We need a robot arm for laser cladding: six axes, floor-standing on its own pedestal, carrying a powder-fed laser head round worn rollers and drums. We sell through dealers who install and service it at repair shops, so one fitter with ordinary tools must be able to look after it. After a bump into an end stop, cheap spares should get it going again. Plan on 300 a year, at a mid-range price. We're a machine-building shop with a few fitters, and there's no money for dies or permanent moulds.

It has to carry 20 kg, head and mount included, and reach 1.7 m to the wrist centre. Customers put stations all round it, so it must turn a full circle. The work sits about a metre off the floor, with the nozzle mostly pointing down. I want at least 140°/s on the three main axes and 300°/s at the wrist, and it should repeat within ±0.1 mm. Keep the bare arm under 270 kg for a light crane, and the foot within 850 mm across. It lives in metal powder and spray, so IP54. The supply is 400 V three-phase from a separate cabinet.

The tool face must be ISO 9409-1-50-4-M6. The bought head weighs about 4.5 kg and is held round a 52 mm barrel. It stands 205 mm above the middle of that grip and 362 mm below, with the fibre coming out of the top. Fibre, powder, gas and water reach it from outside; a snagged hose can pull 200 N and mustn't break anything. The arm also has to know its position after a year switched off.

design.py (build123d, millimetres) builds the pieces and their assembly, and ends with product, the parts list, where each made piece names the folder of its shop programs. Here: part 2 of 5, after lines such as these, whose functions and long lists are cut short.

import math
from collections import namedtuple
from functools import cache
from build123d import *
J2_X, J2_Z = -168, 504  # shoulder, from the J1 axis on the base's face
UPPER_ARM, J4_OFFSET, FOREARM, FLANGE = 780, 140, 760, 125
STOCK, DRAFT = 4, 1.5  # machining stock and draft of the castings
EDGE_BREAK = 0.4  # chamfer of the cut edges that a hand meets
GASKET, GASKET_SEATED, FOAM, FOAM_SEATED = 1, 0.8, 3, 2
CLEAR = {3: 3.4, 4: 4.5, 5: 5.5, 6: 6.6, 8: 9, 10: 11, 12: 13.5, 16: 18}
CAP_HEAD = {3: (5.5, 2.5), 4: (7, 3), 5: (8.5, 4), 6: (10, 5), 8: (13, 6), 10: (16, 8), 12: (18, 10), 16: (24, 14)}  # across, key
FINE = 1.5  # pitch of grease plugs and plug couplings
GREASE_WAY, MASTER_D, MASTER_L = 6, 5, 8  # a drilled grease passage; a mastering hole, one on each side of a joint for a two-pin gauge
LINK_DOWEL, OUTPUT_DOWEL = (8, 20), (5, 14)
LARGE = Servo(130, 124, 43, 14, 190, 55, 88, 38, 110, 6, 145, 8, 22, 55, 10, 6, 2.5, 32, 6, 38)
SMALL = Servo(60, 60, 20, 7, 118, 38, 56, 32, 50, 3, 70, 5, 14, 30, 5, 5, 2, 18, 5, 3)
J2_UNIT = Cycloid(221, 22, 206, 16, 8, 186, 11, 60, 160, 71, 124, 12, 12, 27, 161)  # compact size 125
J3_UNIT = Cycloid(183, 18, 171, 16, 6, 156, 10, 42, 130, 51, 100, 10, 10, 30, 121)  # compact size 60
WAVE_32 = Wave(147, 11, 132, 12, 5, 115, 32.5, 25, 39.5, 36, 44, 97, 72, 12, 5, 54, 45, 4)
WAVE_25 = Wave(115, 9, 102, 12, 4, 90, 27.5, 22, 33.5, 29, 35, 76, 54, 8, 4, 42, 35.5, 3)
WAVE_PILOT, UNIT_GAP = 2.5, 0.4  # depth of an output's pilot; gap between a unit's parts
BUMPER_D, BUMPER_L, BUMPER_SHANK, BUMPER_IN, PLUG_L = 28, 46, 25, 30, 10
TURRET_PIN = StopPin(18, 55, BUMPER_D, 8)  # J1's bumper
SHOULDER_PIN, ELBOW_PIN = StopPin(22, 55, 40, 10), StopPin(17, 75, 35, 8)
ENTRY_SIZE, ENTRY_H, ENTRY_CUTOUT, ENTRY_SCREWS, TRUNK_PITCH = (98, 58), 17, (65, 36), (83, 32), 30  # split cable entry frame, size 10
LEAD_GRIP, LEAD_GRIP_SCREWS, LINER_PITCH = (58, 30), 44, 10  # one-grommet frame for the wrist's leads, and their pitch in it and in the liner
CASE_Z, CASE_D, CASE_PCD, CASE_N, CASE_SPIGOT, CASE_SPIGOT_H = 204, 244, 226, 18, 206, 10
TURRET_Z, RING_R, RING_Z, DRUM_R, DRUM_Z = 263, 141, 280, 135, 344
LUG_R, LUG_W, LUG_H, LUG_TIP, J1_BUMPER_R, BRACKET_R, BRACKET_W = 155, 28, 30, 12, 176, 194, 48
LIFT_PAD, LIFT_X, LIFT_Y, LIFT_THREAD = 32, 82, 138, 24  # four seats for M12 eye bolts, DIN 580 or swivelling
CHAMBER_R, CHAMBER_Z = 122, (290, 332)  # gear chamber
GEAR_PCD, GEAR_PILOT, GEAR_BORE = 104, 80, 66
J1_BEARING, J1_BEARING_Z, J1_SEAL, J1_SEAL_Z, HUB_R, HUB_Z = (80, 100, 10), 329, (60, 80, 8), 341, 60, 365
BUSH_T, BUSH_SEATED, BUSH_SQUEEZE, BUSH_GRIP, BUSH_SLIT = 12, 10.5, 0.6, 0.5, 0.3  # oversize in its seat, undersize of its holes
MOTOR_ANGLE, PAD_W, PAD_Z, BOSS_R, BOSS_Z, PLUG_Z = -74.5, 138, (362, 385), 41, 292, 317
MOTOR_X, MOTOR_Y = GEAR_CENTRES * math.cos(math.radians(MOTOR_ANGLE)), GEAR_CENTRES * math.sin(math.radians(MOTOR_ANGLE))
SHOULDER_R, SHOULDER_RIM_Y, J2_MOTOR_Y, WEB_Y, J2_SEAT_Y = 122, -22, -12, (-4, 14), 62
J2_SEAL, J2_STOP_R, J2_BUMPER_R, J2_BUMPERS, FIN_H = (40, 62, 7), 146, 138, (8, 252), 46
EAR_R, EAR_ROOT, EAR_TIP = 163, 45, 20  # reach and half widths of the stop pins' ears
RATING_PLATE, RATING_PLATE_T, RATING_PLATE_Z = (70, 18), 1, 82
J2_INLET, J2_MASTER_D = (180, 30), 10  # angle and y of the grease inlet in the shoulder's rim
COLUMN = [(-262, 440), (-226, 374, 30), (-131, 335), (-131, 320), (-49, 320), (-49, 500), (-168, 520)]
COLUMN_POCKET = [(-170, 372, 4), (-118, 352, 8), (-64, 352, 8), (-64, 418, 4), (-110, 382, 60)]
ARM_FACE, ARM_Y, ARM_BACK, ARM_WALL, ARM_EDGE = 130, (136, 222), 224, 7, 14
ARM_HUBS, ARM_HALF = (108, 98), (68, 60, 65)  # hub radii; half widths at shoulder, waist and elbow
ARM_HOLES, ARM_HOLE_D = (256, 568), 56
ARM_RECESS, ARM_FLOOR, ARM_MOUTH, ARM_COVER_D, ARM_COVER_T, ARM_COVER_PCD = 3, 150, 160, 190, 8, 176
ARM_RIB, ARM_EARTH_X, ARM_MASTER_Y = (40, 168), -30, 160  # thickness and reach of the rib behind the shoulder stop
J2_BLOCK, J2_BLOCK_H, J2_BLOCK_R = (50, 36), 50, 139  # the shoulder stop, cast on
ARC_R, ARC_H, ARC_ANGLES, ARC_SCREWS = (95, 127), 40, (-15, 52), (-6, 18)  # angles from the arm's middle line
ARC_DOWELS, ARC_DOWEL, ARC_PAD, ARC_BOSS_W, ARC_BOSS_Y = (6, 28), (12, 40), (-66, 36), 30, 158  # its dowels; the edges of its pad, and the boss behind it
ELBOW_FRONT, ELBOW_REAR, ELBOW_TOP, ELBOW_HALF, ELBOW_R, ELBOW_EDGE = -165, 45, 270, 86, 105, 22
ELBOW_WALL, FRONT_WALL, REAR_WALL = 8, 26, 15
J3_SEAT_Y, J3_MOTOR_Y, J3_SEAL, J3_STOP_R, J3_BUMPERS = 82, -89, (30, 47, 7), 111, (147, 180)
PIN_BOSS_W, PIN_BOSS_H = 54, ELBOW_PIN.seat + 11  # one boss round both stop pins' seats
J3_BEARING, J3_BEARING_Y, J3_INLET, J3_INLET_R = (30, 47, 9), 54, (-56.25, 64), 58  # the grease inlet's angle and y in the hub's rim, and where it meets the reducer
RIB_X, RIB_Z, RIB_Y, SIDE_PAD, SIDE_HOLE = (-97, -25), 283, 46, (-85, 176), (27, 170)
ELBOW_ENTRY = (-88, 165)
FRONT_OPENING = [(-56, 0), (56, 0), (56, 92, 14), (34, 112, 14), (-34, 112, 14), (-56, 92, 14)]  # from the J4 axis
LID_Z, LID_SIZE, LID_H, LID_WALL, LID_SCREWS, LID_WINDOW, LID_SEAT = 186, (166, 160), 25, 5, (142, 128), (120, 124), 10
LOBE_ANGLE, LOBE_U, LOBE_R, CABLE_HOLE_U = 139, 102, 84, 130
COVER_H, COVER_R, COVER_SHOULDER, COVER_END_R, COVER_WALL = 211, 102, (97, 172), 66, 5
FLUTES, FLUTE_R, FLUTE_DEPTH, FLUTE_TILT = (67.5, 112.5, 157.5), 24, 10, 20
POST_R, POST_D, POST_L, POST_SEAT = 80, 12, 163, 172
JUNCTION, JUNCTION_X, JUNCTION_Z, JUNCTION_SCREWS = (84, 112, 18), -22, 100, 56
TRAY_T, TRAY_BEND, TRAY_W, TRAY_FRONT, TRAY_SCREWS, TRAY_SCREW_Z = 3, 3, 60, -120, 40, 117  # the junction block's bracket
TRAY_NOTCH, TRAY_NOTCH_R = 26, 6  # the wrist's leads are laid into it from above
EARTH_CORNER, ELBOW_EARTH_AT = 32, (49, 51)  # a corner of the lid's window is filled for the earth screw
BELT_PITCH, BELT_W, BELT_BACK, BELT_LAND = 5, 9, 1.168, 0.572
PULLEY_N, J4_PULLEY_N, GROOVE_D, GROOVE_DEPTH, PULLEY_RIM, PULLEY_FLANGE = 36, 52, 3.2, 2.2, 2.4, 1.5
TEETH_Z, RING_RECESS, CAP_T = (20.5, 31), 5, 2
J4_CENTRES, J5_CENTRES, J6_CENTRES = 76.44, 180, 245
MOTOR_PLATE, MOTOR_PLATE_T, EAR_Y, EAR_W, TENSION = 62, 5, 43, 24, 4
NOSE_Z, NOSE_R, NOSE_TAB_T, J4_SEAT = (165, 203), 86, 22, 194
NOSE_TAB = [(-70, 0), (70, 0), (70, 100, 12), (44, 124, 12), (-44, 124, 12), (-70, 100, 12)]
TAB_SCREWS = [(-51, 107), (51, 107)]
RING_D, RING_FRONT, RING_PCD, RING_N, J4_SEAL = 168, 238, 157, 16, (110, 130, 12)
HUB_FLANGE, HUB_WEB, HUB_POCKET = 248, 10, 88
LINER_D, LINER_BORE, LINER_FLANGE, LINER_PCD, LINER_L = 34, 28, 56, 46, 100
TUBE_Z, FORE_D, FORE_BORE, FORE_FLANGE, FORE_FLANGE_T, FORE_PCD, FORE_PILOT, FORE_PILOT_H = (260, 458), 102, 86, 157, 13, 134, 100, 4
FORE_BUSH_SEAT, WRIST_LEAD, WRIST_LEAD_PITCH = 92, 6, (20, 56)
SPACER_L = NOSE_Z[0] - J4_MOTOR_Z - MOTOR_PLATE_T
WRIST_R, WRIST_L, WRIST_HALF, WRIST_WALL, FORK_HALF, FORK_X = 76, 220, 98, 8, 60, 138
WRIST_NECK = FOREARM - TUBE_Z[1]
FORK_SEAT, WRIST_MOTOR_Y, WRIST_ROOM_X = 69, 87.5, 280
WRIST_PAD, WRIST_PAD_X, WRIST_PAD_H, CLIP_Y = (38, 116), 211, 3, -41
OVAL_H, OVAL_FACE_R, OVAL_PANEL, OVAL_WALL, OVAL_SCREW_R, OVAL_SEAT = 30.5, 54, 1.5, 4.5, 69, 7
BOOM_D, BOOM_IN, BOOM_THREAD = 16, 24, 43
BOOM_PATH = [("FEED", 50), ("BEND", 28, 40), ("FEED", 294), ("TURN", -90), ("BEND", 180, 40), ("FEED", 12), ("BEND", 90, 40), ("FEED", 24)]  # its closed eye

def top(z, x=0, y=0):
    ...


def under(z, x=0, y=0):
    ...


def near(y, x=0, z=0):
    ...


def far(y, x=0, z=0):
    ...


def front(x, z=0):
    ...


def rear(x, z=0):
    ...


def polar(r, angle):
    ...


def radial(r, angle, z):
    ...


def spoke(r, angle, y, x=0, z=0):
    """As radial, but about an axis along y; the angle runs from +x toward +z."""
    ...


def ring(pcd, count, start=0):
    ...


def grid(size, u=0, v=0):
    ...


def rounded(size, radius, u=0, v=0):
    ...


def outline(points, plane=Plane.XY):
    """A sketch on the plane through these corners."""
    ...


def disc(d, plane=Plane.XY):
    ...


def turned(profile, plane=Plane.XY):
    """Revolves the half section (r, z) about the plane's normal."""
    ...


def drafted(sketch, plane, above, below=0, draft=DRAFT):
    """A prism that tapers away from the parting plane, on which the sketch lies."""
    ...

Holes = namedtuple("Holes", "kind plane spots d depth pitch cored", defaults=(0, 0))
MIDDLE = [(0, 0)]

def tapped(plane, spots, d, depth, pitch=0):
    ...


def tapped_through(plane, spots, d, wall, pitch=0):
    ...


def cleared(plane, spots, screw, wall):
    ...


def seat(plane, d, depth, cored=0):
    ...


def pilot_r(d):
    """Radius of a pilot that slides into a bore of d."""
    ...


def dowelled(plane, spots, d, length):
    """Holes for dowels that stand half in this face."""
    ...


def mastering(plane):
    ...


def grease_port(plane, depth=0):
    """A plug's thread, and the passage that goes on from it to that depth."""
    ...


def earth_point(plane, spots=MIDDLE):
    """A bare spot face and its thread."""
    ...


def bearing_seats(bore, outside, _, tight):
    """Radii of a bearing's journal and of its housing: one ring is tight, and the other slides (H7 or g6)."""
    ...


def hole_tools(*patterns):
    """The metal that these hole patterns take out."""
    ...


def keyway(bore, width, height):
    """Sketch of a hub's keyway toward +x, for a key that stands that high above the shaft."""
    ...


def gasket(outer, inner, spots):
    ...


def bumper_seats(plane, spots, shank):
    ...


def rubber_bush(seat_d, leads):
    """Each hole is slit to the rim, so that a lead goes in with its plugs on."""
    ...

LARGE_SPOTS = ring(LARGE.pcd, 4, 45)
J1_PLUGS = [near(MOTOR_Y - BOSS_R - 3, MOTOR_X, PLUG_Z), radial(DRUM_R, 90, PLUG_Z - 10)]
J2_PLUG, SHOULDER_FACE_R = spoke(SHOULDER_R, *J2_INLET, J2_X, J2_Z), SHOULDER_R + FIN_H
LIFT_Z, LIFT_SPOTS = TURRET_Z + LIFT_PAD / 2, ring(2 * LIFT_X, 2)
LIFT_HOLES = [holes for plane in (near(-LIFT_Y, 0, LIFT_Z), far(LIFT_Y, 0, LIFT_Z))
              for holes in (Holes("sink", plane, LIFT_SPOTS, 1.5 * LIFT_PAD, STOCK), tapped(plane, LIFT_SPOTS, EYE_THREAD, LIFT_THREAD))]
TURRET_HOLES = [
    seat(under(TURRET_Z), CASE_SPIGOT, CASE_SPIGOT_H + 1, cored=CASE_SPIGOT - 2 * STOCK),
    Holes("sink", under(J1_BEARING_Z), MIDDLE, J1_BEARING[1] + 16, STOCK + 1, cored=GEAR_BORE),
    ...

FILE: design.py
@cache
def turret_body():
    """The turret as it leaves the sand; it parts on y = 0."""
    parting, low, shoulder = near(0), TURRET_Z - STOCK, far(0, J2_X, J2_Z)
    with BuildPart() as body:
        add(turned([(0, low + 1), (RING_R, low + 1), (RING_R, RING_Z, 3), (DRUM_R, RING_Z + 2, 2), (DRUM_R, DRUM_Z, 9), (HUB_R + 2, DRUM_Z + 4, 5), (HUB_R, HUB_Z + 1.5, 3), (0, HUB_Z + STOCK)]))
        for x, _ in LIFT_SPOTS:  # pads for lifting tackle
            add(drafted(outline(rounded((LIFT_PAD + 5, LIFT_PAD + 8), 5, x, LIFT_Z - 1.5), parting), parting, LIFT_Y + 3, LIFT_Y + 3, draft=1))
        wedge = [(DRUM_R - 6, low), (LUG_R, low), (LUG_R, TURRET_Z + LUG_TIP, 4), (DRUM_R - 6, TURRET_Z + LUG_H)]
        add(drafted(outline(wedge, parting), parting, LUG_W / 2, LUG_W / 2))
        bracket_top = TURRET_Z + TURRET_PIN.seat + 1
        add(drafted(outline([(-BRACKET_R, low), (-DRUM_R + 6, low), (-DRUM_R + 6, bracket_top + 8), (-J1_BUMPER_R + 18, bracket_top, 20), (-BRACKET_R, bracket_top, 6)], parting), parting, BRACKET_W / 2, BRACKET_W / 2))
        # J1 motor pad, on its plinth and the pinion's boss
        pad_back = near(MOTOR_Y + PAD_W / 2 - 2)
        add(drafted(outline(rounded((PAD_W + 4, PAD_Z[1] - PAD_Z[0] + 8), 4, MOTOR_X, (PAD_Z[0] + PAD_Z[1]) / 2 + 2), pad_back), pad_back, PAD_W - 2, draft=1))
        plinth = [(MOTOR_X - 62, pad_back.origin.Y - 3), (MOTOR_X - 59, MOTOR_Y - 14, 14), (MOTOR_X + 10, MOTOR_Y - 14, 14), (MOTOR_X + 60, MOTOR_Y + 18, 14), (MOTOR_X + 62, pad_back.origin.Y - 3)]
        extrude(outline(plinth, top(DRUM_Z - 8)), amount=PAD_Z[0] - DRUM_Z + 12, dir=(0, 0, 1))
        add(turned([(0, BOSS_Z - 2), (BOSS_R, BOSS_Z, 8), (BOSS_R, PAD_Z[0] + 5), (0, PAD_Z[0] + 5)], top(0, MOTOR_X, MOTOR_Y)))
        add(turned([(0, -14), (17, -14), (15, 0, 1.5), (0, 0)], J1_PLUGS[0]))
        # shoulder: disc with a dished near side, column, ribs, stop ears and the fin that marks J2's zero
        r = SHOULDER_R
        add(turned([(0, WEB_Y[0]), (r - 20, WEB_Y[0], 5), (r - 16, SHOULDER_RIM_Y, 5), (r - 0.5, SHOULDER_RIM_Y, 8), (r + 0.5, 0), (r - 1, J2_SEAT_Y + STOCK), (0, J2_SEAT_Y + STOCK)], shoulder))
        add(drafted(outline(rounded((LARGE.frame + 8, LARGE.frame + 8), 18, J2_X, J2_Z), parting), parting, STOCK - J2_MOTOR_Y, draft=3))
        add(drafted(outline(COLUMN, parting), parting, 3, J2_SEAT_Y - 6))
        for x, height in ((COLUMN[4][0] - 10, 118), (COLUMN[3][0] + 13, 52)):
            loft([outline(rounded((18, height), 5, x, DRUM_Z - 8 + height / 2), near(-1)), outline(rounded((14, height * 0.45), 5, x, DRUM_Z - 8 + height * 0.225), near(-24)),
                  outline(rounded((11, 12), 5, x, DRUM_Z - 1), near(-58))])
        for angle in J2_BUMPERS:
            ear = Plane(shoulder.origin, (polar(1, angle)[0], 0, polar(1, angle)[1]), (0, -1, 0))
            add(drafted(outline([(r - 14, -EAR_ROOT), (EAR_R, -EAR_TIP, 18), (EAR_R, EAR_TIP, 18), (r - 14, EAR_ROOT)], ear), ear, 3, J2_SEAT_Y + STOCK))
        add(drafted(outline([(J2_X - 19, J2_Z + r - 8), (J2_X + 19, J2_Z + r - 8), (J2_X + 6, J2_Z + r + FIN_H, 4), (J2_X - 6, J2_Z + r + FIN_H, 4)], parting), parting, 4, J2_SEAT_Y + STOCK))
        pocket = near(WEB_Y[1])
        loft([outline(COLUMN_POCKET, pocket), scale(outline(COLUMN_POCKET, near(J2_SEAT_Y - 5)), 1.05, about=(-100, J2_SEAT_Y - 5, 370), mode=Mode.PRIVATE)], mode=Mode.SUBTRACT)
        add(turned([(0, WEB_Y[1]), (J2_UNIT.spigot / 2 - 7, WEB_Y[1], 10), (J2_UNIT.spigot / 2 - STOCK, J2_SEAT_Y + STOCK), (0, J2_SEAT_Y + STOCK)], shoulder), mode=Mode.SUBTRACT)
    return body.part


@cache
def turret_rooms():
    """The turret's cores: the gear chamber with the pinion's well, and the bore on the J2 axis."""
    mouth, boss = CASE_SPIGOT / 2 - STOCK, J1_BEARING[1] / 2 + 6
    with BuildPart() as chamber:
        add(turned([(0, TURRET_Z - 2 * STOCK), (mouth, TURRET_Z - 2 * STOCK), (mouth, CHAMBER_Z[0], 3), (CHAMBER_R, CHAMBER_Z[0], 8), (CHAMBER_R, CHAMBER_Z[1], 8), (boss + 6, CHAMBER_Z[1] + 3),
                    (boss, J1_BEARING_Z - 3), (GEAR_BORE / 2, J1_BEARING_Z - 3), (GEAR_BORE / 2, HUB_Z + 2 * STOCK), (0, HUB_Z + 2 * STOCK)]))
        add(turned([(0, BOSS_Z + 8), (BOSS_R - 9, BOSS_Z + 8, 4), (BOSS_R - 9, PAD_Z[1] + 2 * STOCK), (0, PAD_Z[1] + 2 * STOCK)], top(0, MOTOR_X, MOTOR_Y)))
    with BuildPart() as bore:
        extrude(disc(J2_SEAL[1] - 12, far(J2_MOTOR_Y - 2 * STOCK, J2_X, J2_Z)), amount=WEB_Y[1] - J2_MOTOR_Y + 3 * STOCK)
    return chamber.part, bore.part


def make_turret():
    with BuildPart() as turret:
        add(turret_body())
        add(turret_rooms(), mode=Mode.SUBTRACT)
        split(bisect_by=under(TURRET_Z), keep=Keep.BOTTOM)
        extrude(disc(2 * SHOULDER_FACE_R, far(J2_SEAT_Y, J2_X, J2_Z)), amount=2 * STOCK, mode=Mode.SUBTRACT)
        extrude(outline(grid((PAD_W + 6, PAD_W + 2)), top(PAD_Z[1], MOTOR_X, MOTOR_Y)), amount=2 * STOCK, mode=Mode.SUBTRACT)
        extrude(disc(LARGE.frame + 58, near(J2_MOTOR_Y, J2_X, J2_Z)), amount=2 * STOCK, mode=Mode.SUBTRACT)
        add(hole_tools(*TURRET_HOLES, *LIFT_HOLES), mode=Mode.SUBTRACT)
    return turret.part


def make_rating_plate():
    with BuildPart() as plate:
        extrude(outline(rounded(RATING_PLATE, 3)), amount=RATING_PLATE_T)
    return plate.part


# ================================================================ upper arm
ARM_PARTING = near(sum(ARM_Y) / 2)
ARM_UNITS = ((0, J2_UNIT), (UPPER_ARM, J3_UNIT))
ARM_COVER_SPOTS, ARM_PLUGS = ring(ARM_COVER_PCD, 6, 30), [far(ARM_FLOOR + 2, x) for x, _ in ARM_UNITS]  # the outlets of J2's and J3's grease
ARC_SPOTS, ARC_DOWEL_SPOTS = ([polar(sum(ARC_R) / 2, 180 + a) for a in angles] for angles in (ARC_SCREWS, ARC_DOWELS))
ARM_EARTH = earth_point(far(ARM_FLOOR, ARM_EARTH_X))
J2_BLOCK_OUTLINE, J2_BLOCK_TOP = rounded(J2_BLOCK, 3), near(ARM_FACE - J2_BLOCK_H, J2_BLOCK_R)


def carrier_dowel(unit, side=1):
    """Its place between the first two screws; the side is that from which it is seen."""
    return [polar(unit.out_pcd / 2, side * 180 / unit.out_n)]


ARM_SEATS = [Holes("sink", far(ARM_FLOOR, x), ring(unit.out_pcd, unit.out_n), CAP_HEAD[unit.out_screw][0] + 2, 4) for x, unit in ARM_UNITS]
ARM_HOLES_CUT = [
    *ARM_SEATS,
    *[seat(near(ARM_FACE, x), unit.carrier, ARM_RECESS) for x, unit in ARM_UNITS],
    *[cleared(near(ARM_FACE + ARM_RECESS, x), ring(unit.out_pcd, unit.out_n), unit.out_screw, ARM_FLOOR - ARM_FACE) for x, unit in ARM_UNITS],
    *[dowelled(near(ARM_FACE + ARM_RECESS, x), carrier_dowel(unit, -1), *LINK_DOWEL) for x, unit in ARM_UNITS],
    *[tapped_through(plane, MIDDLE, 12, ARM_FLOOR - ARM_FACE, FINE) for plane in ARM_PLUGS],
    *ARM_EARTH,
    *[tapped_through(far(ARM_BACK, x), ARM_COVER_SPOTS, 5, ARM_BACK - ARM_Y[1] + ARM_EDGE) for x, _ in ARM_UNITS],
    Holes("ream", J2_BLOCK_TOP, [(J2_STOP_R - J2_BLOCK_R, 0)], J2_MASTER_D, 30),
    dowelled(near(ARM_FACE, UPPER_ARM), ARC_DOWEL_SPOTS, *ARC_DOWEL),
    mastering(spoke(ARM_HUBS[1], -90, ARM_MASTER_Y, UPPER_ARM)),
    tapped(near(ARM_FACE, UPPER_ARM), ARC_SPOTS, 10, 17),
]


def arm_outline(inset, plane):
    """Side view of the arm: two hubs that blend into a slightly waisted beam."""
    first, waist, last = (half - inset for half in ARM_HALF)
    with BuildSketch(plane) as side:
        with BuildLine():
            for s in (-1, 1):
                ThreePointArc((0, s * first), (0.55 * UPPER_ARM, s * waist), (UPPER_ARM, s * last))
            Line((0, -first), (0, first))
            Line((UPPER_ARM, -last), (UPPER_ARM, last))
        make_face()
        for (x, _), r in zip(ARM_UNITS, ARM_HUBS):
            with Locations((x, 0)):
                Circle(r - inset)
        fillet(side.vertices().filter_by(lambda v: 10 < v.X < UPPER_ARM / 2 and abs(v.Y) > 10), 140 + inset)
        fillet(side.vertices().filter_by(lambda v: UPPER_ARM / 2 < v.X < UPPER_ARM - 10 and abs(v.Y) > 10), 50 + inset)
    return side.sketch


@cache
def arm_body():
    """The upper arm as it leaves the sand; it parts at half its depth."""
    half = (ARM_Y[1] - ARM_Y[0]) / 2
    with BuildPart() as body:
        add(drafted(arm_outline(-0.5, ARM_PARTING), ARM_PARTING, half, half))
        fillet([e for k in (0, -1) for e in body.faces().sort_by(Axis.Y)[k].edges()], ARM_EDGE)
        for x, unit in ARM_UNITS:
            face, back = near(ARM_Y[0] + ARM_EDGE, x), far(ARM_Y[1] - ARM_EDGE, x)
            add(turned([(0, 0), (unit.carrier / 2 + 17, 0), (unit.carrier / 2 + 15, ARM_Y[0] + ARM_EDGE - ARM_FACE + STOCK), (0, ARM_Y[0] + ARM_EDGE - ARM_FACE + STOCK)], face))
            add(turned([(0, 0), (ARM_COVER_D / 2 + 1, 0), (ARM_COVER_D / 2, ARM_BACK + STOCK - ARM_Y[1] + ARM_EDGE), (0, ARM_BACK + STOCK - ARM_Y[1] + ARM_EDGE)], back))
        tab, root = near(ARM_PARTING.origin.Y, UPPER_ARM), near(ARM_Y[0] + 2, J2_BLOCK_R)
        add(drafted(outline(rounded((ARC_R[1] - 48, ARC_PAD[1] - ARC_PAD[0]), 8, -ARC_R[1] / 2 - 26, sum(ARC_PAD) / 2), tab), tab, tab.origin.Y - ARM_FACE + STOCK, draft=1))
        add(drafted(outline(rounded([side + 8 for side in J2_BLOCK], 6), root), root, ARM_Y[0] + 2 - ARM_FACE + J2_BLOCK_H + STOCK))
    return body.part


@cache
def arm_room():
    """The arm's core: the hollow beam, the two hubs' mouths and the two holes in the near wall."""
    with BuildPart() as room:
        extrude(arm_outline(ARM_WALL, ARM_PARTING), amount=(ARM_Y[1] - ARM_Y[0]) / 2 - ARM_WALL, both=True)
        fillet([e for k in (0, -1) for e in room.faces().sort_by(Axis.Y)[k].edges()], ARM_EDGE - ARM_WALL)
        extrude(outline(rounded((ARM_RIB[0], 2 * (ARM_RIB[1] - ARM_Y[0])), 5, J2_BLOCK_R, ARM_Y[0])), amount=ARM_HUBS[0], both=True, mode=Mode.SUBTRACT)
        with BuildSketch(near(ARC_BOSS_Y, UPPER_ARM)):  # boss for the elbow stop's screws and dowels
            SlotArc(Edge.make_three_point_arc(*ARC_SPOTS, polar(sum(ARC_R) / 2, 190 + ARC_DOWELS[1])), ARC_BOSS_W)
        extrude(amount=ARC_BOSS_Y - ARM_Y[0], dir=(0, -1, 0), mode=Mode.SUBTRACT)
        for x, unit in ARM_UNITS:
            r = unit.out_pcd / 2 + 14
            add(turned([(0, ARM_Y[0]), (r + 10, ARM_Y[0]), (r, ARM_FLOOR + 2, 4), (0, ARM_FLOOR + 2)], far(0, x)), mode=Mode.SUBTRACT)
            extrude(disc(ARM_MOUTH, far(ARM_Y[1] - 2 * ARM_WALL, x)), amount=ARM_BACK - ARM_Y[1] + 2 * ARM_WALL + 2 * STOCK)
        for x in ARM_HOLES:
            extrude(disc(ARM_HOLE_D, near(ARM_Y[0] + 2 * ARM_WALL, x)), amount=3 * ARM_WALL)
    return room.part


def make_upper_arm():
    with BuildPart() as arm:
        add(arm_body())
        add(arm_room(), mode=Mode.SUBTRACT)
        for face in (near(ARM_FACE), far(ARM_BACK)):
            split(bisect_by=face, keep=Keep.BOTTOM)
        extrude(outline(J2_BLOCK_OUTLINE, J2_BLOCK_TOP), amount=J2_BLOCK_H, dir=(0, 1, 0))  # the shoulder stop, milled out of its lug; it bears J2's peak torque, 21 kN
        add(hole_tools(*ARM_HOLES_CUT), mode=Mode.SUBTRACT)
    return arm.part


ENTRY_SPOTS, ENTRY_WINDOW, TRUNK_SPOTS = grid(ENTRY_SCREWS), rounded(ENTRY_CUTOUT, 11), [(side * TRUNK_PITCH / 2, 0) for side in (-1, 1)]
ARM_ENTRY = Plane((0, 0, ARM_COVER_T), (0, 1, 0), (0, 0, 1))
ARM_COVER_HOLES = [cleared(top(ARM_COVER_T), ARM_COVER_SPOTS, 5, ARM_COVER_T), tapped_through(ARM_ENTRY, ENTRY_SPOTS, 5, ARM_COVER_T)]


def make_arm_cover():
    """The trunks' plugs pass through its window, and the hub's grease outlet is reached through it."""
    with BuildPart() as cover:
        extrude(disc(ARM_COVER_D), amount=ARM_COVER_T)
        extrude(outline(ENTRY_WINDOW, ARM_ENTRY), amount=ARM_COVER_T, dir=(0, 0, -1), mode=Mode.SUBTRACT)
        add(hole_tools(*ARM_COVER_HOLES), mode=Mode.SUBTRACT)
    return cover.part


ARC_SEATS = Holes("sink", top(ARC_H - 14), ARC_SPOTS, 18, 14)
ARC_HOLES = [ARC_SEATS, cleared(ARC_SEATS.plane, ARC_SPOTS, 10, ARC_H - ARC_SEATS.depth), dowelled(under(0), [(u, -v) for u, v in ARC_DOWEL_SPOTS], *ARC_DOWEL)]


def arc_outline():
    """The elbow stop's outline, about the J3 axis."""
    first, last = (180 + a for a in ARC_ANGLES)
    with BuildSketch() as sector:
        with BuildLine():
            for r in ARC_R:
                CenterArc((0, 0), r, first, last - first)
            for a in (first, last):
                Line(*[polar(r, a) for r in ARC_R])
        make_face()
        fillet(sector.vertices(), 2)
    return sector.sketch


def make_elbow_stop():
    """J3's peak torque pushes on either end with 13 kN; two hardened dowels about its middle bear that, 12 kN at most on one."""
    with BuildPart() as block:
        extrude(arc_outline(), amount=ARC_H, dir=(0, 0, 1))
        add(hole_tools(*ARC_HOLES), mode=Mode.SUBTRACT)
    return block.part


# ================================================================ elbow
LOBE = Plane((0, J3_MOTOR_Y, 0), (polar(1, LOBE_ANGLE)[0], 0, polar(1, LOBE_ANGLE)[1]), (0, -1, 0))  # seat of J3's motor and cover
POST_SPOTS = [polar(POST_R, a) for a in (90, 180, 270)]
J3_BUMPER_SPOTS = [polar(J3_STOP_R, -a) for a in J3_BUMPERS]
RING_SPOTS = ring(RING_PCD, RING_N, 180 / RING_N)
LONG_SPOTS, SHORT_SPOTS = [p for p in RING_SPOTS if p[1] < 60], [p for p in RING_SPOTS if p[1] >= 60]  # the short screws stand over the belt
NOSE_DOWEL_SPOTS = ring(RING_PCD, 2)
RIB_SPOTS = [(x, y) for x in RIB_X for y in (-RIB_Y, RIB_Y)]
BOOM_THREADS, SPARE_SPOTS = tapped(top(RIB_Z), [RIB_SPOTS[1]], BOOM_D, BOOM_IN + 3), [RIB_SPOTS[0], *RIB_SPOTS[2:]]
J3_HOUSING = bearing_seats(*J3_BEARING, "outer")[1]
J3_FLOOR, J3_PLUG, ENTRY_PAD = J3_SEAT_Y - J3_UNIT.spigot_h - 1, spoke(ELBOW_R + 0.5, *J3_INLET), far(ELBOW_HALF + 2, *ELBOW_ENTRY)
TRAY_SPOTS, ELBOW_EARTH = ring(TRAY_SCREWS, 2), tapped(rear(ELBOW_REAR, LID_Z), [ELBOW_EARTH_AT], 4, 6.5)
TRAY_SEATS = Holes("sink", rear(ELBOW_REAR - 5, TRAY_SCREW_Z), TRAY_SPOTS, 8, 5)  # the lid's gasket covers them
ELBOW_HOLES = [
    Holes("sink", far(J3_SEAT_Y), MIDDLE, J3_UNIT.od + 6, 6, cored=J3_UNIT.spigot - 16),
    seat(far(J3_SEAT_Y), J3_UNIT.spigot, J3_UNIT.spigot_h + 1, cored=J3_SEAL[1] - 9),
    seat(far(J3_FLOOR), 2 * J3_HOUSING, J3_FLOOR - J3_BEARING_Y, cored=J3_SEAL[1] - 9),
    Holes("drill", far(J3_FLOOR), [polar(J3_INLET_R, -J3_INLET[0])], GREASE_WAY, J3_FLOOR - J3_INLET[1] + GREASE_WAY / 3),
    tapped(far(J3_SEAT_Y), ring(J3_UNIT.pcd, J3_UNIT.n), J3_UNIT.screw, 14),
    Holes("sink", far(J3_SEAT_Y), J3_BUMPER_SPOTS, BUMPER_D + 2, 6),
    bumper_seats(far(J3_SEAT_Y), J3_BUMPER_SPOTS, ELBOW_PIN.seat),
    tapped_through(ENTRY_PAD, ENTRY_SPOTS, 5, ELBOW_WALL + 2),
    *grease_port(J3_PLUG, ELBOW_R - J3_INLET_R + 1),
    mastering(spoke(ELBOW_R + 0.5, 0, J3_FLOOR)),
    seat(LOBE, LARGE.pilot, LARGE.pilot_h + 1, cored=70),
    tapped(LOBE, LARGE_SPOTS + POST_SPOTS, 8, 14),
    Holes("recess", LOBE, [(CABLE_HOLE_U, 0)], 44, 14),
    tapped(near(-ELBOW_HALF - 2, *SIDE_PAD), [(-17, 0), (17, 0)], 8, 12),
    tapped(near(-ELBOW_HALF, *SIDE_HOLE), MIDDLE, 6, 10),
    tapped(front(ELBOW_FRONT, J4_OFFSET), LONG_SPOTS, 6, 19),
    tapped(front(ELBOW_FRONT, J4_OFFSET), TAB_SCREWS, 5, 10),
    Holes("ream", front(ELBOW_FRONT, J4_OFFSET), NOSE_DOWEL_SPOTS, 6, 11),
    tapped(rear(ELBOW_REAR, LID_Z), grid(LID_SCREWS), 5, 11),
    ELBOW_EARTH,
    TRAY_SEATS,
    cleared(TRAY_SEATS.plane, TRAY_SPOTS, 4, REAR_WALL - TRAY_SEATS.depth),
    Holes("sink", top(RIB_Z), BOOM_THREADS.spots, 30, 3),
    BOOM_THREADS,
    Holes("sink", top(RIB_Z), SPARE_SPOTS, 22, 3),
    tapped(top(RIB_Z), SPARE_SPOTS, 8, 12),
]

def lobed(grow, plane):
    """Footprint of the elbow cover: the motor's circle, and the lobe over its plugs."""
    with BuildSketch(plane) as foot:
        Circle(COVER_R + grow)
        with Locations((LOBE_U, 0)):
            Circle(LOBE_R + grow)
        fillet(foot.vertices().filter_by(lambda v: abs(v.Y) > 10), 30)
    return foot.sketch


@cache
def elbow_body():
    """The elbow housing as it leaves the sand; it parts on y = 0."""
    parting, x0, x1 = near(0), ELBOW_FRONT - STOCK - 2, ELBOW_REAR + STOCK + 2
    with BuildPart() as box:
        add(drafted(outline([(x0, 44, 6), (-134, -18, 14), (-90, -34), (x1, 0), (x1, ELBOW_TOP + 1), (x0, ELBOW_TOP + 1)], parting), parting, ELBOW_HALF, ELBOW_HALF, draft=1))
        fillet(box.edges().filter_by(Axis.X).filter_by(lambda e: abs(e.center().Y) > 10 and e.center().Z > ELBOW_TOP - 5), ELBOW_EDGE)
    with BuildPart() as body:
        add(box.part)
        add(turned([(0, -ELBOW_HALF), (ELBOW_R, -ELBOW_HALF), (ELBOW_R + 2, 0), (ELBOW_R, ELBOW_HALF, 5), (0, ELBOW_HALF)], far(0)))
        pad = LOBE.offset(J3_MOTOR_Y + ELBOW_HALF - 2)
        loft([lobed(0.5, pad), lobed(0.1, LOBE.offset(STOCK))], ruled=True)
        for x in RIB_X:  # ribs for the hose boom and accessories
            add(drafted(outline(rounded((26, 26), 8, x, RIB_Z - 11), parting), parting, RIB_Y + 16, RIB_Y + 16, draft=1))
        pad = near(2 - ELBOW_HALF, *SIDE_PAD)
        add(drafted(outline(rounded((60, 24), 11.5), pad), pad, 4, draft=5))
        pad = ENTRY_PAD.offset(-4)
        add(drafted(outline(rounded((ENTRY_SIZE[0] + 6, ENTRY_SIZE[1] + 6), 8), pad), pad, 6, draft=5))
        add(turned([(0, -11), (J3_UNIT.spigot / 2 - 8, -11, 4), (J3_UNIT.spigot / 2 - 5, 0), (0, 0)], far(ELBOW_HALF)), mode=Mode.SUBTRACT)
    return body.part


def pin_boss():
    """Each stop pin is pushed toward the other, so the metal between them is solid."""
    first, second = (Vector(u, J3_SEAT_Y, -v) for u, v in J3_BUMPER_SPOTS)
    foot = Plane((first + second) / 2, second - first, (0, -1, 0))
    with BuildPart() as boss:
        add(drafted(outline(rounded(((second - first).length + PIN_BOSS_W, PIN_BOSS_W), PIN_BOSS_W / 2 - 2), foot), foot, PIN_BOSS_H))
        fillet(boss.faces().sort_by(Axis.Y)[0].edges(), 8)
    return boss.part


@cache
def elbow_room():
    """The elbow's core, with its openings to the front, to the rear and on the J3 axis."""
    half, x0, x1 = ELBOW_HALF - ELBOW_WALL, ELBOW_FRONT + FRONT_WALL, ELBOW_REAR - REAR_WALL
    drum = ELBOW_R - ELBOW_WALL  # the core follows the drum's draft, so its wall is even
    with BuildPart() as box:
        extrude(outline([(x0, 14, 10), (-124, -8, 10), (-86, -25), (x1, 0), (x1, ELBOW_TOP - ELBOW_WALL), (x0, ELBOW_TOP - ELBOW_WALL)], near(0)), amount=half, both=True)
        fillet(box.edges().filter_by(Axis.X).group_by(Axis.Z)[-1], ELBOW_EDGE - ELBOW_WALL)
    with BuildPart() as room:
        add(box.part)
        add(turned([(0, -half + 13), (drum + 0.5, -half + 13, 6), (drum + 2, 0), (drum + 0.5, J3_SEAT_Y - 27, 6), (0, J3_SEAT_Y - 27)], far(0)))
        add(turned([(0, -ELBOW_HALF), (ELBOW_R + 6, -ELBOW_HALF), (ELBOW_R - 8, -half + 12), (0, -half + 12)], far(0)), mode=Mode.SUBTRACT)
        add(turned([(0, ELBOW_HALF), (ELBOW_R + 6, ELBOW_HALF), (ELBOW_R - 6, J3_SEAT_Y - 28), (0, J3_SEAT_Y - 28)], far(0)), mode=Mode.SUBTRACT)
        add(pin_boss(), mode=Mode.SUBTRACT)
        add(turned([(0, 0), (17, 0), (14, 27, 3), (0, 27)], under(ELBOW_TOP, *RIB_SPOTS[1])), mode=Mode.SUBTRACT)
        extrude(outline([(x0 - 1, half - 7), (x0 + 14, half + 1), (x0 - 1, half + 1)], top(ELBOW_ENTRY[1])), amount=12, both=True, mode=Mode.SUBTRACT)  # the front wall feeds the entry's pad through this wedge
        for size, spot in (((56, 22), SIDE_PAD), ((20, 20), SIDE_HOLE)):  # bosses that keep the accessory threads blind
            wall = far(-half - 1, *spot)
            add(drafted(outline(rounded(size, 9), wall), wall, 12, draft=5), mode=Mode.SUBTRACT)
        add(turned([(0, J3_SEAT_Y - 30), (72, J3_SEAT_Y - 30), (64, J3_SEAT_Y - 21, 6), (0, J3_SEAT_Y - 21)], far(0)))
        add(turned([(0, J3_FLOOR), (J3_HOUSING + 12, J3_FLOOR), (J3_HOUSING + 9, J3_BEARING_Y - 5, 3), (0, J3_BEARING_Y - 5)], far(0)), mode=Mode.SUBTRACT)  # boss of the input gear's bearing
        extrude(disc(2 * GREASE_WAY + 4, spoke(0, *J3_INLET)), amount=ELBOW_R, mode=Mode.SUBTRACT)  # rib round the grease passage
        extrude(disc(J3_SEAL[1] - 9, far(0)), amount=ELBOW_HALF)
        extrude(disc(70, near(0)), amount=2 * STOCK - J3_MOTOR_Y)
        for opening in (outline(FRONT_OPENING, front(x0 + 5, J4_OFFSET)), disc(WAVE_32.body + 5, front(x0 + 5, J4_OFFSET))):
            extrude(opening, amount=FRONT_WALL + 5 + 2 * STOCK, dir=(-1, 0, 0))
        window = [(u, v, -EARTH_CORNER if min(u, v) > 0 else r) for u, v, r in rounded(LID_WINDOW, 14)]
        extrude(outline(window, rear(x1 - 5, LID_Z)), amount=REAR_WALL + 5 + 2 * STOCK)
    return room.part


LID_FACE = (2 * ELBOW_HALF + 20, 200)  # what is faced for the lid, from LID_FACE_Z up
LID_FACE_Z = LID_Z - LID_SIZE[1] / 2 - 2


def make_elbow_housing():
    with BuildPart() as housing:
        add(elbow_body())
        add(elbow_room(), mode=Mode.SUBTRACT)
        for face in (front(ELBOW_FRONT), LOBE):
            split(bisect_by=face, keep=Keep.BOTTOM)
        extrude(outline(grid(LID_FACE), rear(ELBOW_REAR, LID_FACE_Z + LID_FACE[1] / 2)), amount=3 * STOCK, mode=Mode.SUBTRACT)
        extrude(outline(grid((2 * ENTRY_SIZE[0], 2 * ENTRY_SIZE[1])), ENTRY_PAD), amount=STOCK, mode=Mode.SUBTRACT)
        extrude(outline(ENTRY_WINDOW, ENTRY_PAD), amount=ELBOW_WALL + 3, dir=(0, -1, 0), mode=Mode.SUBTRACT)
        add(hole_tools(*ELBOW_HOLES), mode=Mode.SUBTRACT)
    return housing.part


LID_SEATS = Holes("sink", top(LID_SEAT), grid(LID_SCREWS), 12, LID_H)
LID_HOLES = [LID_SEATS, cleared(LID_SEATS.plane, LID_SEATS.spots, 5, LID_SEAT)]
LID_GASKET = rounded(LID_SIZE, 20), rounded(LID_WINDOW, 14), grid(LID_SCREWS)


def lid_dome(size, corner, height, edge):
    parting = top(-STOCK / 2)
    with BuildPart() as dome:
        add(drafted(outline(rounded(size, corner), parting), parting, height + STOCK / 2, draft=3))
        fillet(dome.faces().sort_by(Axis.Z)[-1].edges(), edge)
    return dome.part


def lid_body():
    return lid_dome(LID_SIZE, 20, LID_H, 12)


def lid_room():
    return lid_dome(LID_WINDOW, 14, LID_H - LID_WALL, 4)


def make_elbow_lid():
    with BuildPart() as lid:
        add(lid_body())
        add(lid_room(), mode=Mode.SUBTRACT)
        split(bisect_by=Plane.XY)
        add(hole_tools(*LID_HOLES), mode=Mode.SUBTRACT)
    return lid.part


def make_lid_gasket():
    return gasket(*LID_GASKET)


TRAY_REAR, TRAY_TOPS = ELBOW_REAR - REAR_WALL, (J4_OFFSET + LEAD_GRIP[1] / 2, LID_Z - LID_WINDOW[1] / 2)
JUNCTION_SPOTS, LEAD_GRIP_SPOTS = ring(JUNCTION_SCREWS, 2), ring(LEAD_GRIP_SCREWS, 2)
TRAY_HOLES = [cleared(under(JUNCTION_Z - TRAY_T, JUNCTION_X), JUNCTION_SPOTS, 4, TRAY_T), tapped_through(rear(TRAY_REAR, TRAY_SCREW_Z), TRAY_SPOTS, 4, TRAY_T),
              tapped_through(front(TRAY_FRONT - TRAY_T, J4_OFFSET), LEAD_GRIP_SPOTS, 4, TRAY_T)]


def make_junction_bracket():
    """Screwed to the housing's rear wall. It carries the junction block under the lid's window, and the grip of the wrist's leads on the J4 axis."""
    low, outer = JUNCTION_Z - TRAY_T, TRAY_BEND + TRAY_T
    side = [(TRAY_FRONT - TRAY_T, TRAY_TOPS[0]), (TRAY_FRONT - TRAY_T, low, outer), (TRAY_REAR, low, outer), (TRAY_REAR, TRAY_TOPS[1]),
            (TRAY_REAR - TRAY_T, TRAY_TOPS[1]), (TRAY_REAR - TRAY_T, JUNCTION_Z, TRAY_BEND), (TRAY_FRONT, JUNCTION_Z, TRAY_BEND), (TRAY_FRONT, TRAY_TOPS[0])]
    with BuildPart() as bracket:
        extrude(outline(side, near(0)), amount=TRAY_W / 2, both=True)
        extrude(outline(rounded((TRAY_NOTCH, 2 * TRAY_NOTCH), TRAY_NOTCH_R, 0, TRAY_NOTCH / 2), front(TRAY_FRONT, J4_OFFSET)), amount=TRAY_T, mode=Mode.SUBTRACT)
        add(hole_tools(*TRAY_HOLES), mode=Mode.SUBTRACT)
    return bracket.part


COVER_SEATS = Holes("sink", top(POST_SEAT), POST_SPOTS, 18, COVER_H - POST_SEAT)
COVER_HOLES = [COVER_SEATS, Holes("sink", under(POST_L), POST_SPOTS, POST_D + 2, 30), cleared(COVER_SEATS.plane, POST_SPOTS, 6, POST_SEAT - POST_L)]
LOBE_ROWS = [(-2, 170, 64, 40), (172, 148, 50, 25), (COVER_H - 1, 136, 40, 7)]  # the lobe's sections: height, reach, half widths at root and tip


def lobe_section(z, reach, root, tip, wall):
    root, tip = root - wall, max(tip - wall, 3)
    return outline([(30, -root), (reach - wall, -tip, min(tip - 1, 9)), (reach - wall, tip, min(tip - 1, 9)), (30, root)], top(z))


def cover_bosses():
    with BuildPart() as bosses:
        for x, y in POST_SPOTS:
            add(turned([(0, POST_L - 2), (10, POST_L - 2, 2), (13, POST_SEAT + 2), (0, POST_SEAT + 2)], top(0, x, y)))
            add(turned([(0, POST_SEAT - 6), (9, POST_SEAT - 6), (13, POST_SEAT + 14), (0, POST_SEAT + 14)], top(0, x * 0.93, y * 0.93)))
    return bosses.part


def cover_body():
    """The J3 motor's cover: a fluted cone, and a faceted lobe over the motor's plugs."""
    (r, z), low = COVER_SHOULDER, -STOCK / 2
    with BuildPart() as cover:
        add(turned([(0, low), (COVER_R, low), (r, z, 8), (COVER_END_R, COVER_H, 8), (0, COVER_H)]))
        for angle in (*FLUTES, *(-a for a in FLUTES)):
            with Locations(Rot(0, 0, angle) * Pos(r - FLUTE_DEPTH, 0, z) * Rot(0, -FLUTE_TILT, 0) * Pos(FLUTE_R, 0, 0)):
                Cylinder(FLUTE_R, 120, mode=Mode.SUBTRACT)
        add(turned([(0, low), (LOBE_R, low), (LOBE_R - 4, 42, 30), (LOBE_R - 44, 78, 30), (0, 84)], top(0, LOBE_U)))
        loft([lobe_section(*row, 0) for row in LOBE_ROWS], ruled=True)
        add(cover_bosses())
    return cover.part


def cover_room():
    w = COVER_WALL
    with BuildPart() as room:
        add(turned([(0, -STOCK), (COVER_R - w, -STOCK), (COVER_SHOULDER[0] - w - 1, 148, 30), (COVER_END_R + 2, COVER_H - 13), (COVER_END_R - 6, COVER_H - w), (0, COVER_H - w)]))
        add(turned([(0, -STOCK), (LOBE_R - w, -STOCK), (LOBE_R - w - 4, 39, 25), (LOBE_R - 46, 72, 25), (0, 78)], top(0, LOBE_U)))
        loft([lobe_section(height - drop, *row, w + 1) for (height, *row), drop in zip(LOBE_ROWS, (2, 2, w + 1))], ruled=True)
        add(cover_bosses(), mode=Mode.SUBTRACT)
        for x, y in POST_SPOTS:  # wall behind the screws' wells
            add(turned([(0, POST_SEAT), (10, POST_SEAT), (17, COVER_H), (0, COVER_H)], top(0, x * 0.9, y * 0.9)), mode=Mode.SUBTRACT)
    return room.part


def make_elbow_cover():
    with BuildPart() as cover:
        add(cover_body())
        add(cover_room(), mode=Mode.SUBTRACT)
        split(bisect_by=Plane.XY)
        add(hole_tools(*COVER_HOLES), mode=Mode.SUBTRACT)
    return cover.part


def make_cover_gasket():
    """Soft closed-cell foam, stuck to the cover's rim: some 200 N close it all round, the lobe too."""
    with BuildPart() as band:
        extrude(lobed(0, Plane.XY), amount=FOAM, dir=(0, 0, 1))
        for u, r in ((0, COVER_R), (LOBE_U, LOBE_R)):
            extrude(disc(2 * (r - COVER_WALL), top(0, u)), amount=FOAM, mode=Mode.SUBTRACT)
    return band.part


POST_THREAD, POST_RELIEF, POST_TOP = 11, 2.5, POST_L + FOAM_SEATED  # the posts set the squeeze of the cover's gasket
POST = [(0, -POST_THREAD), (4, -POST_THREAD, -1), (4, -POST_RELIEF), (3, -POST_RELIEF), (3, 0), (POST_D / 2, 0, -0.3), (POST_D / 2, POST_TOP, -0.5), (0, POST_TOP)]
POST_HOLES = [tapped(top(POST_TOP), MIDDLE, 6, 13), Holes("drill", rear(POST_D / 2, POST_L - 28), MIDDLE, 4, POST_D + 1)]  # a cross hole takes the tommy bar


def make_cover_post():
    with BuildPart() as post:
        add(turned(POST))
        add(hole_tools(*POST_HOLES), mode=Mode.SUBTRACT)
    return post.part


def boom_path():
    """Centre line of the hose boom, from its threaded end."""
    at, heading, toward, edges = Vector(0, 0, -BOOM_IN), Vector(0, 0, 1), Vector(1, 0, 0), []
    for word, size, *radius in BOOM_PATH:
        if word == "FEED":
            edges.append(Edge.make_line(at, at := at + heading * size))
        elif word == "TURN":
            toward = toward.rotate(Axis((0, 0, 0), heading), size)
        else:
            centre, hinge = at + toward * radius[0], Axis((0, 0, 0), heading.cross(toward))
            edges.append(Edge.make_three_point_arc(*[centre + (at - centre).rotate(hinge, size * k) for k in (0, 0.5, 1)]))
            at, heading, toward = edges[-1] @ 1, heading.rotate(hinge, size), toward.rotate(hinge, size)
    return edges


def make_hose_boom():
    with BuildPart() as boom:
        sweep(disc(BOOM_D, top(-BOOM_IN)), Wire(boom_path()))
    return boom.part


# ================================================================ belt drives
def pitch_r(teeth):
    return teeth * BELT_PITCH / (2 * math.pi)


def groove_outline(teeth):
    """One groove of an HTD 5M pulley, on +x."""
    tip = pitch_r(teeth) - BELT_LAND
    return [(tip - GROOVE_DEPTH, -GROOVE_D / 2, GROOVE_D / 2), (tip + 3, -GROOVE_D / 2), (tip + 3, GROOVE_D / 2), (tip - GROOVE_DEPTH, GROOVE_D / 2, GROOVE_D / 2)]


def grooves(teeth, z):
    """All grooves from z up; they start half a pitch from +x."""
    with BuildPart() as tools:
        with BuildSketch(top(z)):
            with PolarLocations(0, teeth, 180 / teeth):
                add(outline(groove_outline(teeth)))
        extrude(amount=TEETH_Z[1] - TEETH_Z[0])
    return tools.part


def pulley_rim(teeth, z):
    """Corners of a pulley's flange and toothed rim, from z up."""
    tip, rim = pitch_r(teeth) - BELT_LAND, round(pitch_r(teeth) + PULLEY_RIM)
    return [(rim, z, -0.3), (rim, z + PULLEY_FLANGE), (tip, z + PULLEY_FLANGE), (tip, z + PULLEY_FLANGE + TEETH_Z[1] - TEETH_Z[0])]


def ring_pulley_profile(teeth, unit):
    rim = pulley_rim(teeth, 0)
    return [(unit.bore / 2, RING_RECESS), (unit.in_d / 2, RING_RECESS), (unit.in_d / 2, 0, -0.5), *rim, (unit.bore / 2, rim[-1][1], -0.5)]


RING_PULLEY_H = PULLEY_FLANGE + TEETH_Z[1] - TEETH_Z[0]
HUB_L, PULLEY_L = TEETH_Z[0] - PULLEY_FLANGE - SMALL.shoulder, TEETH_Z[1] - SMALL.shoulder
KEYED_PULLEY = [(SMALL.shaft / 2, 0, -0.3), (10, 0), (10, 1.5), (14, 1.5, -0.5), (14, HUB_L), *pulley_rim(PULLEY_N, HUB_L), (SMALL.shaft / 2, PULLEY_L, -0.3)]
J4_PULLEY, J5_PULLEY = ring_pulley_profile(J4_PULLEY_N, WAVE_32), ring_pulley_profile(PULLEY_N, WAVE_25)
J4_PULLEY_HOLES, J5_PULLEY_HOLES = (cleared(top(RING_PULLEY_H), ring(unit.in_pcd, 6), unit.in_screw, RING_PULLEY_H - RING_RECESS - 0.9) for unit in (WAVE_32, WAVE_25))
CAP_D = 2 * pulley_rim(PULLEY_N, 0)[0][0]


def make_keyed_pulley():
    with BuildPart() as pulley:
        add(turned(KEYED_PULLEY))
        add(grooves(PULLEY_N, HUB_L + PULLEY_FLANGE), mode=Mode.SUBTRACT)
        extrude(keyway(SMALL.shaft, SMALL.key, SMALL.key_h), amount=PULLEY_L, mode=Mode.SUBTRACT)
    return pulley.part


def ring_pulley(profile, teeth, holes):
    with BuildPart() as pulley:
        add(turned(profile))
        add(grooves(teeth, PULLEY_FLANGE), mode=Mode.SUBTRACT)
        add(hole_tools(holes), mode=Mode.SUBTRACT)
    return pulley.part


def make_j4_pulley():
    return ring_pulley(J4_PULLEY, J4_PULLEY_N, J4_PULLEY_HOLES)


def make_j5_pulley():
    return ring_pulley(J5_PULLEY, PULLEY_N, J5_PULLEY_HOLES)


def make_pulley_cap():
    """Holds a keyed pulley on its shaft, and is its second flange."""
    with BuildPart() as cap:
        extrude(disc(CAP_D), amount=CAP_T)
        Hole(CLEAR[5] / 2)
    return cap.part


def motor_plate_outline():
    half, ear = MOTOR_PLATE / 2, EAR_W / 2
    side = [(half, -half, 4), (half, half, 4), (ear, half, 3), (ear, EAR_Y + ear, ear - 1), (-ear, EAR_Y + ear, ear - 1), (-ear, half, 3)]
    return side + [(-u, -v, r) for u, v, r in side]


EAR_SPOTS = [(0, -EAR_Y), (0, EAR_Y)]
EAR_SLOTS = [rounded((CLEAR[6] + TENSION, CLEAR[6]), CLEAR[6] / 2, *at) for at in EAR_SPOTS]
SMALL_SPOTS = ring(SMALL.pcd, 4, 45)
MOTOR_PLATE_HOLES = [seat(under(0), SMALL.pilot, MOTOR_PLATE_T + 0.5, cored=SMALL.pilot - 2), tapped_through(under(0), SMALL_SPOTS, 5, MOTOR_PLATE_T)]


def make_motor_plate():
    """Carries a small motor; its slots tension the belt."""
    with BuildPart() as plate:
        extrude(outline(motor_plate_outline()), amount=MOTOR_PLATE_T)
        for ear_slot in EAR_SLOTS:
            extrude(outline(ear_slot), amount=MOTOR_PLATE_T, mode=Mode.SUBTRACT)
        add(hole_tools(*MOTOR_PLATE_HOLES), mode=Mode.SUBTRACT)
    return plate.part


PLATE_SPACER = [(CLEAR[6] / 2, 0), (6, 0, -0.3), (6, SPACER_L, -0.3), (CLEAR[6] / 2, SPACER_L)]


def make_plate_spacer():
    return turned(PLATE_SPACER)


# ================================================================ J4 and forearm
NOSE_T, NOSE_SEAT = NOSE_Z[1] - NOSE_Z[0], J4_SEAT - NOSE_Z[0]
SPACER_SPOTS = [(-EAR_Y, J4_CENTRES), (EAR_Y, J4_CENTRES)]
TAB_HOLES = cleared(top(NOSE_TAB_T), TAB_SCREWS, 5, NOSE_TAB_T)
NOSE_HOLES = [
    Holes("recess", top(NOSE_T), MIDDLE, WAVE_32.od + 1, NOSE_T - NOSE_SEAT),
    seat(top(NOSE_SEAT), WAVE_32.body, NOSE_SEAT + 0.5),
    tapped(top(NOSE_SEAT), ring(WAVE_32.pcd, WAVE_32.n), 5, 11),
    cleared(top(NOSE_T), LONG_SPOTS, 6, NOSE_T),
    tapped(top(NOSE_T), SHORT_SPOTS, 6, 12),
    TAB_HOLES,
    tapped(under(0), [(u, -v) for u, v in SPACER_SPOTS], 6, 13),
    Holes("ream", under(0), NOSE_DOWEL_SPOTS, 6, 11),
]
NOSE_MASTER = mastering(radial(NOSE_R, 180, NOSE_TAB_T))


def nose_outline():
    with BuildSketch() as back:
        Circle(NOSE_R)
        add(outline(NOSE_TAB))
        fillet(back.vertices().filter_by(lambda v: 20 < v.Y < 70), 12)
    return back.sketch


def make_j4_nose():
    """Carries the J4 reducer and, behind its tab, the J4 motor."""
    with BuildPart() as nose:
        extrude(nose_outline(), amount=NOSE_TAB_T)
        extrude(disc(2 * NOSE_R), amount=NOSE_T)
        add(hole_tools(*NOSE_HOLES, NOSE_MASTER), mode=Mode.SUBTRACT)
    return nose.part


RING_T = RING_FRONT - NOSE_Z[1]
RING_RELIEF = J4_SEAT + WAVE_32.flange + 6.5 - NOSE_Z[1]
SEAL_RING = [(WAVE_32.body / 2, RING_RELIEF, -0.8), (WAVE_32.od / 2 + 0.5, RING_RELIEF), (WAVE_32.od / 2 + 0.5, 0, -0.3), (RING_D / 2, 0, -0.8), (RING_D / 2, RING_T, -0.8),
             (J4_SEAL[1] / 2, RING_T, -1), (J4_SEAL[1] / 2, RING_T - J4_SEAL[2]), (WAVE_32.body / 2, RING_T - J4_SEAL[2])]
SEAL_RING_HOLES = cleared(top(RING_T), RING_SPOTS, 6, RING_T)


def make_seal_ring():
    with BuildPart() as collar:
        add(turned(SEAL_RING))
        add(hole_tools(SEAL_RING_HOLES), mode=Mode.SUBTRACT)
    return collar.part


J4_OUT = J4_SEAT + WAVE_32.out_z
HUB_FACE = TUBE_Z[0] - J4_OUT
J4_HUB = [(LINER_D / 2, 0, -0.5), (WAVE_32.out_d / 2, 0), (WAVE_32.out_d / 2, -WAVE_PILOT, -0.5), (J4_SEAL[0] / 2 - 1.5, -WAVE_PILOT), (J4_SEAL[0] / 2, 2), (J4_SEAL[0] / 2, HUB_FLANGE - J4_OUT),
          (FORE_FLANGE / 2, HUB_FLANGE - J4_OUT, -0.8), (FORE_FLANGE / 2, HUB_FACE, -0.5), (FORE_PILOT / 2, HUB_FACE, -0.8), (FORE_PILOT / 2, HUB_FACE - FORE_PILOT_H - 1),
          (HUB_POCKET / 2, HUB_FACE - FORE_PILOT_H - 1), (HUB_POCKET / 2, HUB_WEB), (LINER_D / 2, HUB_WEB, -0.5)]
FORE_SPOTS, FORE_DOWEL_SPOT, LINER_SPOTS = ring(FORE_PCD, 8, 22.5), (0, FORE_PCD / 2), ring(LINER_PCD, 3)
OUT_32_DOWEL, OUT_25_DOWEL = [polar(WAVE_32.out_pcd / 2, 180 / WAVE_32.out_n)], [(0, WAVE_25.out_pcd / 2)]  # the pilot centres a link, one diamond dowel clocks it, and the screws carry the torque
HUB_SCREW_HOLES = cleared(top(HUB_WEB), ring(WAVE_32.out_pcd, WAVE_32.out_n), 5, HUB_WEB)
J4_HUB_HOLES = [HUB_SCREW_HOLES, tapped_through(top(HUB_WEB), LINER_SPOTS, 4, HUB_WEB), Holes("ream", top(HUB_WEB), OUT_32_DOWEL, OUTPUT_DOWEL[0], HUB_WEB + 1),
                tapped_through(top(HUB_FACE), FORE_SPOTS, 8, TUBE_Z[0] - HUB_FLANGE), Holes("ream", top(HUB_FACE), [FORE_DOWEL_SPOT], LINK_DOWEL[0], TUBE_Z[0] - HUB_FLANGE + 1),
                mastering(radial(FORE_FLANGE / 2, 180, (HUB_FLANGE + TUBE_Z[0]) / 2 - J4_OUT))]


def make_j4_hub():
    with BuildPart() as hub:
        add(turned(J4_HUB))
        add(hole_tools(*J4_HUB_HOLES), mode=Mode.SUBTRACT)
    return hub.part


CABLE_LINER = [(LINER_BORE / 2, -LINER_L, -1), (LINER_D / 2 - 0.1, -LINER_L, -1), (LINER_D / 2 - 0.1, 0), (LINER_FLANGE / 2, 0, -0.3), (LINER_FLANGE / 2, 4, -0.5), (LINER_BORE / 2, 4, -1.5)]
LINER_HOLES = cleared(top(4), LINER_SPOTS, 4, 4)


def make_cable_liner():  # keeps the wrist's cables off the spinning input shaft
    with BuildPart() as liner:
        add(turned(CABLE_LINER))
        add(hole_tools(LINER_HOLES), mode=Mode.SUBTRACT)
    return liner.part


FORE_HALF, FORE_COLLAR = (TUBE_Z[1] - TUBE_Z[0]) / 2, 58
FORE_BACK, FORE_BUSH_Z = FORE_HALF - FORE_FLANGE_T, FORE_HALF + FORE_PILOT_H + 1 - BUSH_SEATED  # the wrist's seat squeezes the bush
FORE_END = [(FORE_D / 2, FORE_BACK - 3, 6), (FORE_COLLAR, FORE_BACK - 3), (FORE_COLLAR, FORE_BACK), (FORE_FLANGE / 2, FORE_BACK, -EDGE_BREAK), (FORE_FLANGE / 2, FORE_HALF, -0.5), (pilot_r(FORE_PILOT), FORE_HALF),
            (pilot_r(FORE_PILOT), FORE_HALF + FORE_PILOT_H, -0.8), (FORE_BUSH_SEAT / 2, FORE_HALF + FORE_PILOT_H, -0.8), (FORE_BUSH_SEAT / 2, FORE_BUSH_Z), (FORE_BORE / 2, FORE_BUSH_Z)]
FORE_HOLES = [holes for plane, side in ((top(FORE_HALF), 1), (under(-FORE_HALF), -1)) for holes in (
    cleared(plane, FORE_SPOTS, 8, FORE_FLANGE_T), Holes("ream", plane, [(0, side * FORE_DOWEL_SPOT[1])], LINK_DOWEL[0], FORE_FLANGE_T + 1))]


def both_ends(end):
    return end + [(r, -z, *corner) for r, z, *corner in reversed(end)]


def make_forearm_tube():
    with BuildPart() as tube:
        add(turned(both_ends(FORE_END)))
        add(hole_tools(*FORE_HOLES), mode=Mode.SUBTRACT)
    return tube.part


def make_forearm_bush():
    """Grips the wrist's four leads, so that J4 winds their coil behind it and doesn't twist their plugs."""
    return rubber_bush(FORE_BUSH_SEAT, [(*spot, WRIST_LEAD) for spot in grid(WRIST_LEAD_PITCH)])


# ================================================================ wrist
def oval_spots(r):
    return [(-r, 0), (WRIST_L / 2, -r), (WRIST_L + r, 0), (WRIST_L / 2, r)]


OVAL_SPOTS = oval_spots(OVAL_SCREW_R)
WRIST_SIDES = ((far, 1, J5_CENTRES, WAVE_25.n), (near, -1, J6_CENTRES, 6))  # plane, side, motor's place, screws round the fork's bore
WRIST_HOLES = [
    *[holes for plane, s, x, count in WRIST_SIDES for holes in (
        Holes("sink", plane(s * FORK_SEAT), MIDDLE, WAVE_25.od + 3, 4, cored=WAVE_25.body - 2 * STOCK),
        seat(plane(s * FORK_SEAT), WAVE_25.body, FORK_SEAT - FORK_HALF + 0.5, cored=WAVE_25.body - 2 * STOCK),
        tapped_through(plane(s * FORK_SEAT), ring(WAVE_25.pcd, count), 4, FORK_SEAT - FORK_HALF),
        Holes("sink", plane(s * WRIST_MOTOR_Y, x), EAR_SPOTS, EAR_W + 8, STOCK + 1),
        tapped(plane(s * WRIST_MOTOR_Y, x), EAR_SPOTS, 6, 12),
        tapped(plane(s * WRIST_HALF), OVAL_SPOTS, 5, 11))],
    seat(rear(WRIST_NECK), FORE_PILOT, FORE_PILOT_H + 1, cored=FORE_BORE - 6),
    tapped(rear(WRIST_NECK), FORE_SPOTS, 8, 15),
    dowelled(rear(WRIST_NECK), [FORE_DOWEL_SPOT], *LINK_DOWEL),
    mastering(top(WRIST_R, 0, FORK_SEAT - 3)),
    tapped(top(WRIST_R + WRIST_PAD_H, WRIST_PAD_X, CLIP_Y), MIDDLE, 6, 10),
]


def oval(r):
    """Corners of the wrist's side view, with ends of that radius."""
    return rounded((WRIST_L + 2 * r, 2 * r), r, WRIST_L / 2)


def oval_bosses(r, plane):
    with BuildSketch(plane) as bosses:
        with Locations(*OVAL_SPOTS):
            Circle(r)
    return bosses.sketch


@cache
def wrist_body():
    """The wrist body as it leaves the sand; it parts on z = 0."""
    with BuildPart() as body:
        extrude(outline(oval(WRIST_R), near(0)), amount=WRIST_HALF + STOCK, both=True)
        neck = FORE_FLANGE / 2
        add(turned([(0, WRIST_L), (WRIST_R - 5, WRIST_L), (neck - 0.5, WRIST_NECK - 14), (neck, WRIST_NECK + STOCK), (0, WRIST_NECK + STOCK)], rear(0)))
        for plane in (top(WRIST_R - 1, WRIST_PAD_X), under(1 - WRIST_R, WRIST_PAD_X)):
            add(drafted(outline(rounded(WRIST_PAD, WRIST_PAD[0] / 2 - 0.5), plane), plane, WRIST_PAD_H + 1, draft=10))
        lean = (WRIST_R + 1) * math.tan(math.radians(1))
        loft([outline(rounded((2 * (FORK_X + grow), 2 * (FORK_HALF + grow)), 18), top(z)) for z, grow in ((-WRIST_R - 1, lean), (0, 0), (WRIST_R + 1, lean))], ruled=True, mode=Mode.SUBTRACT)
    return body.part
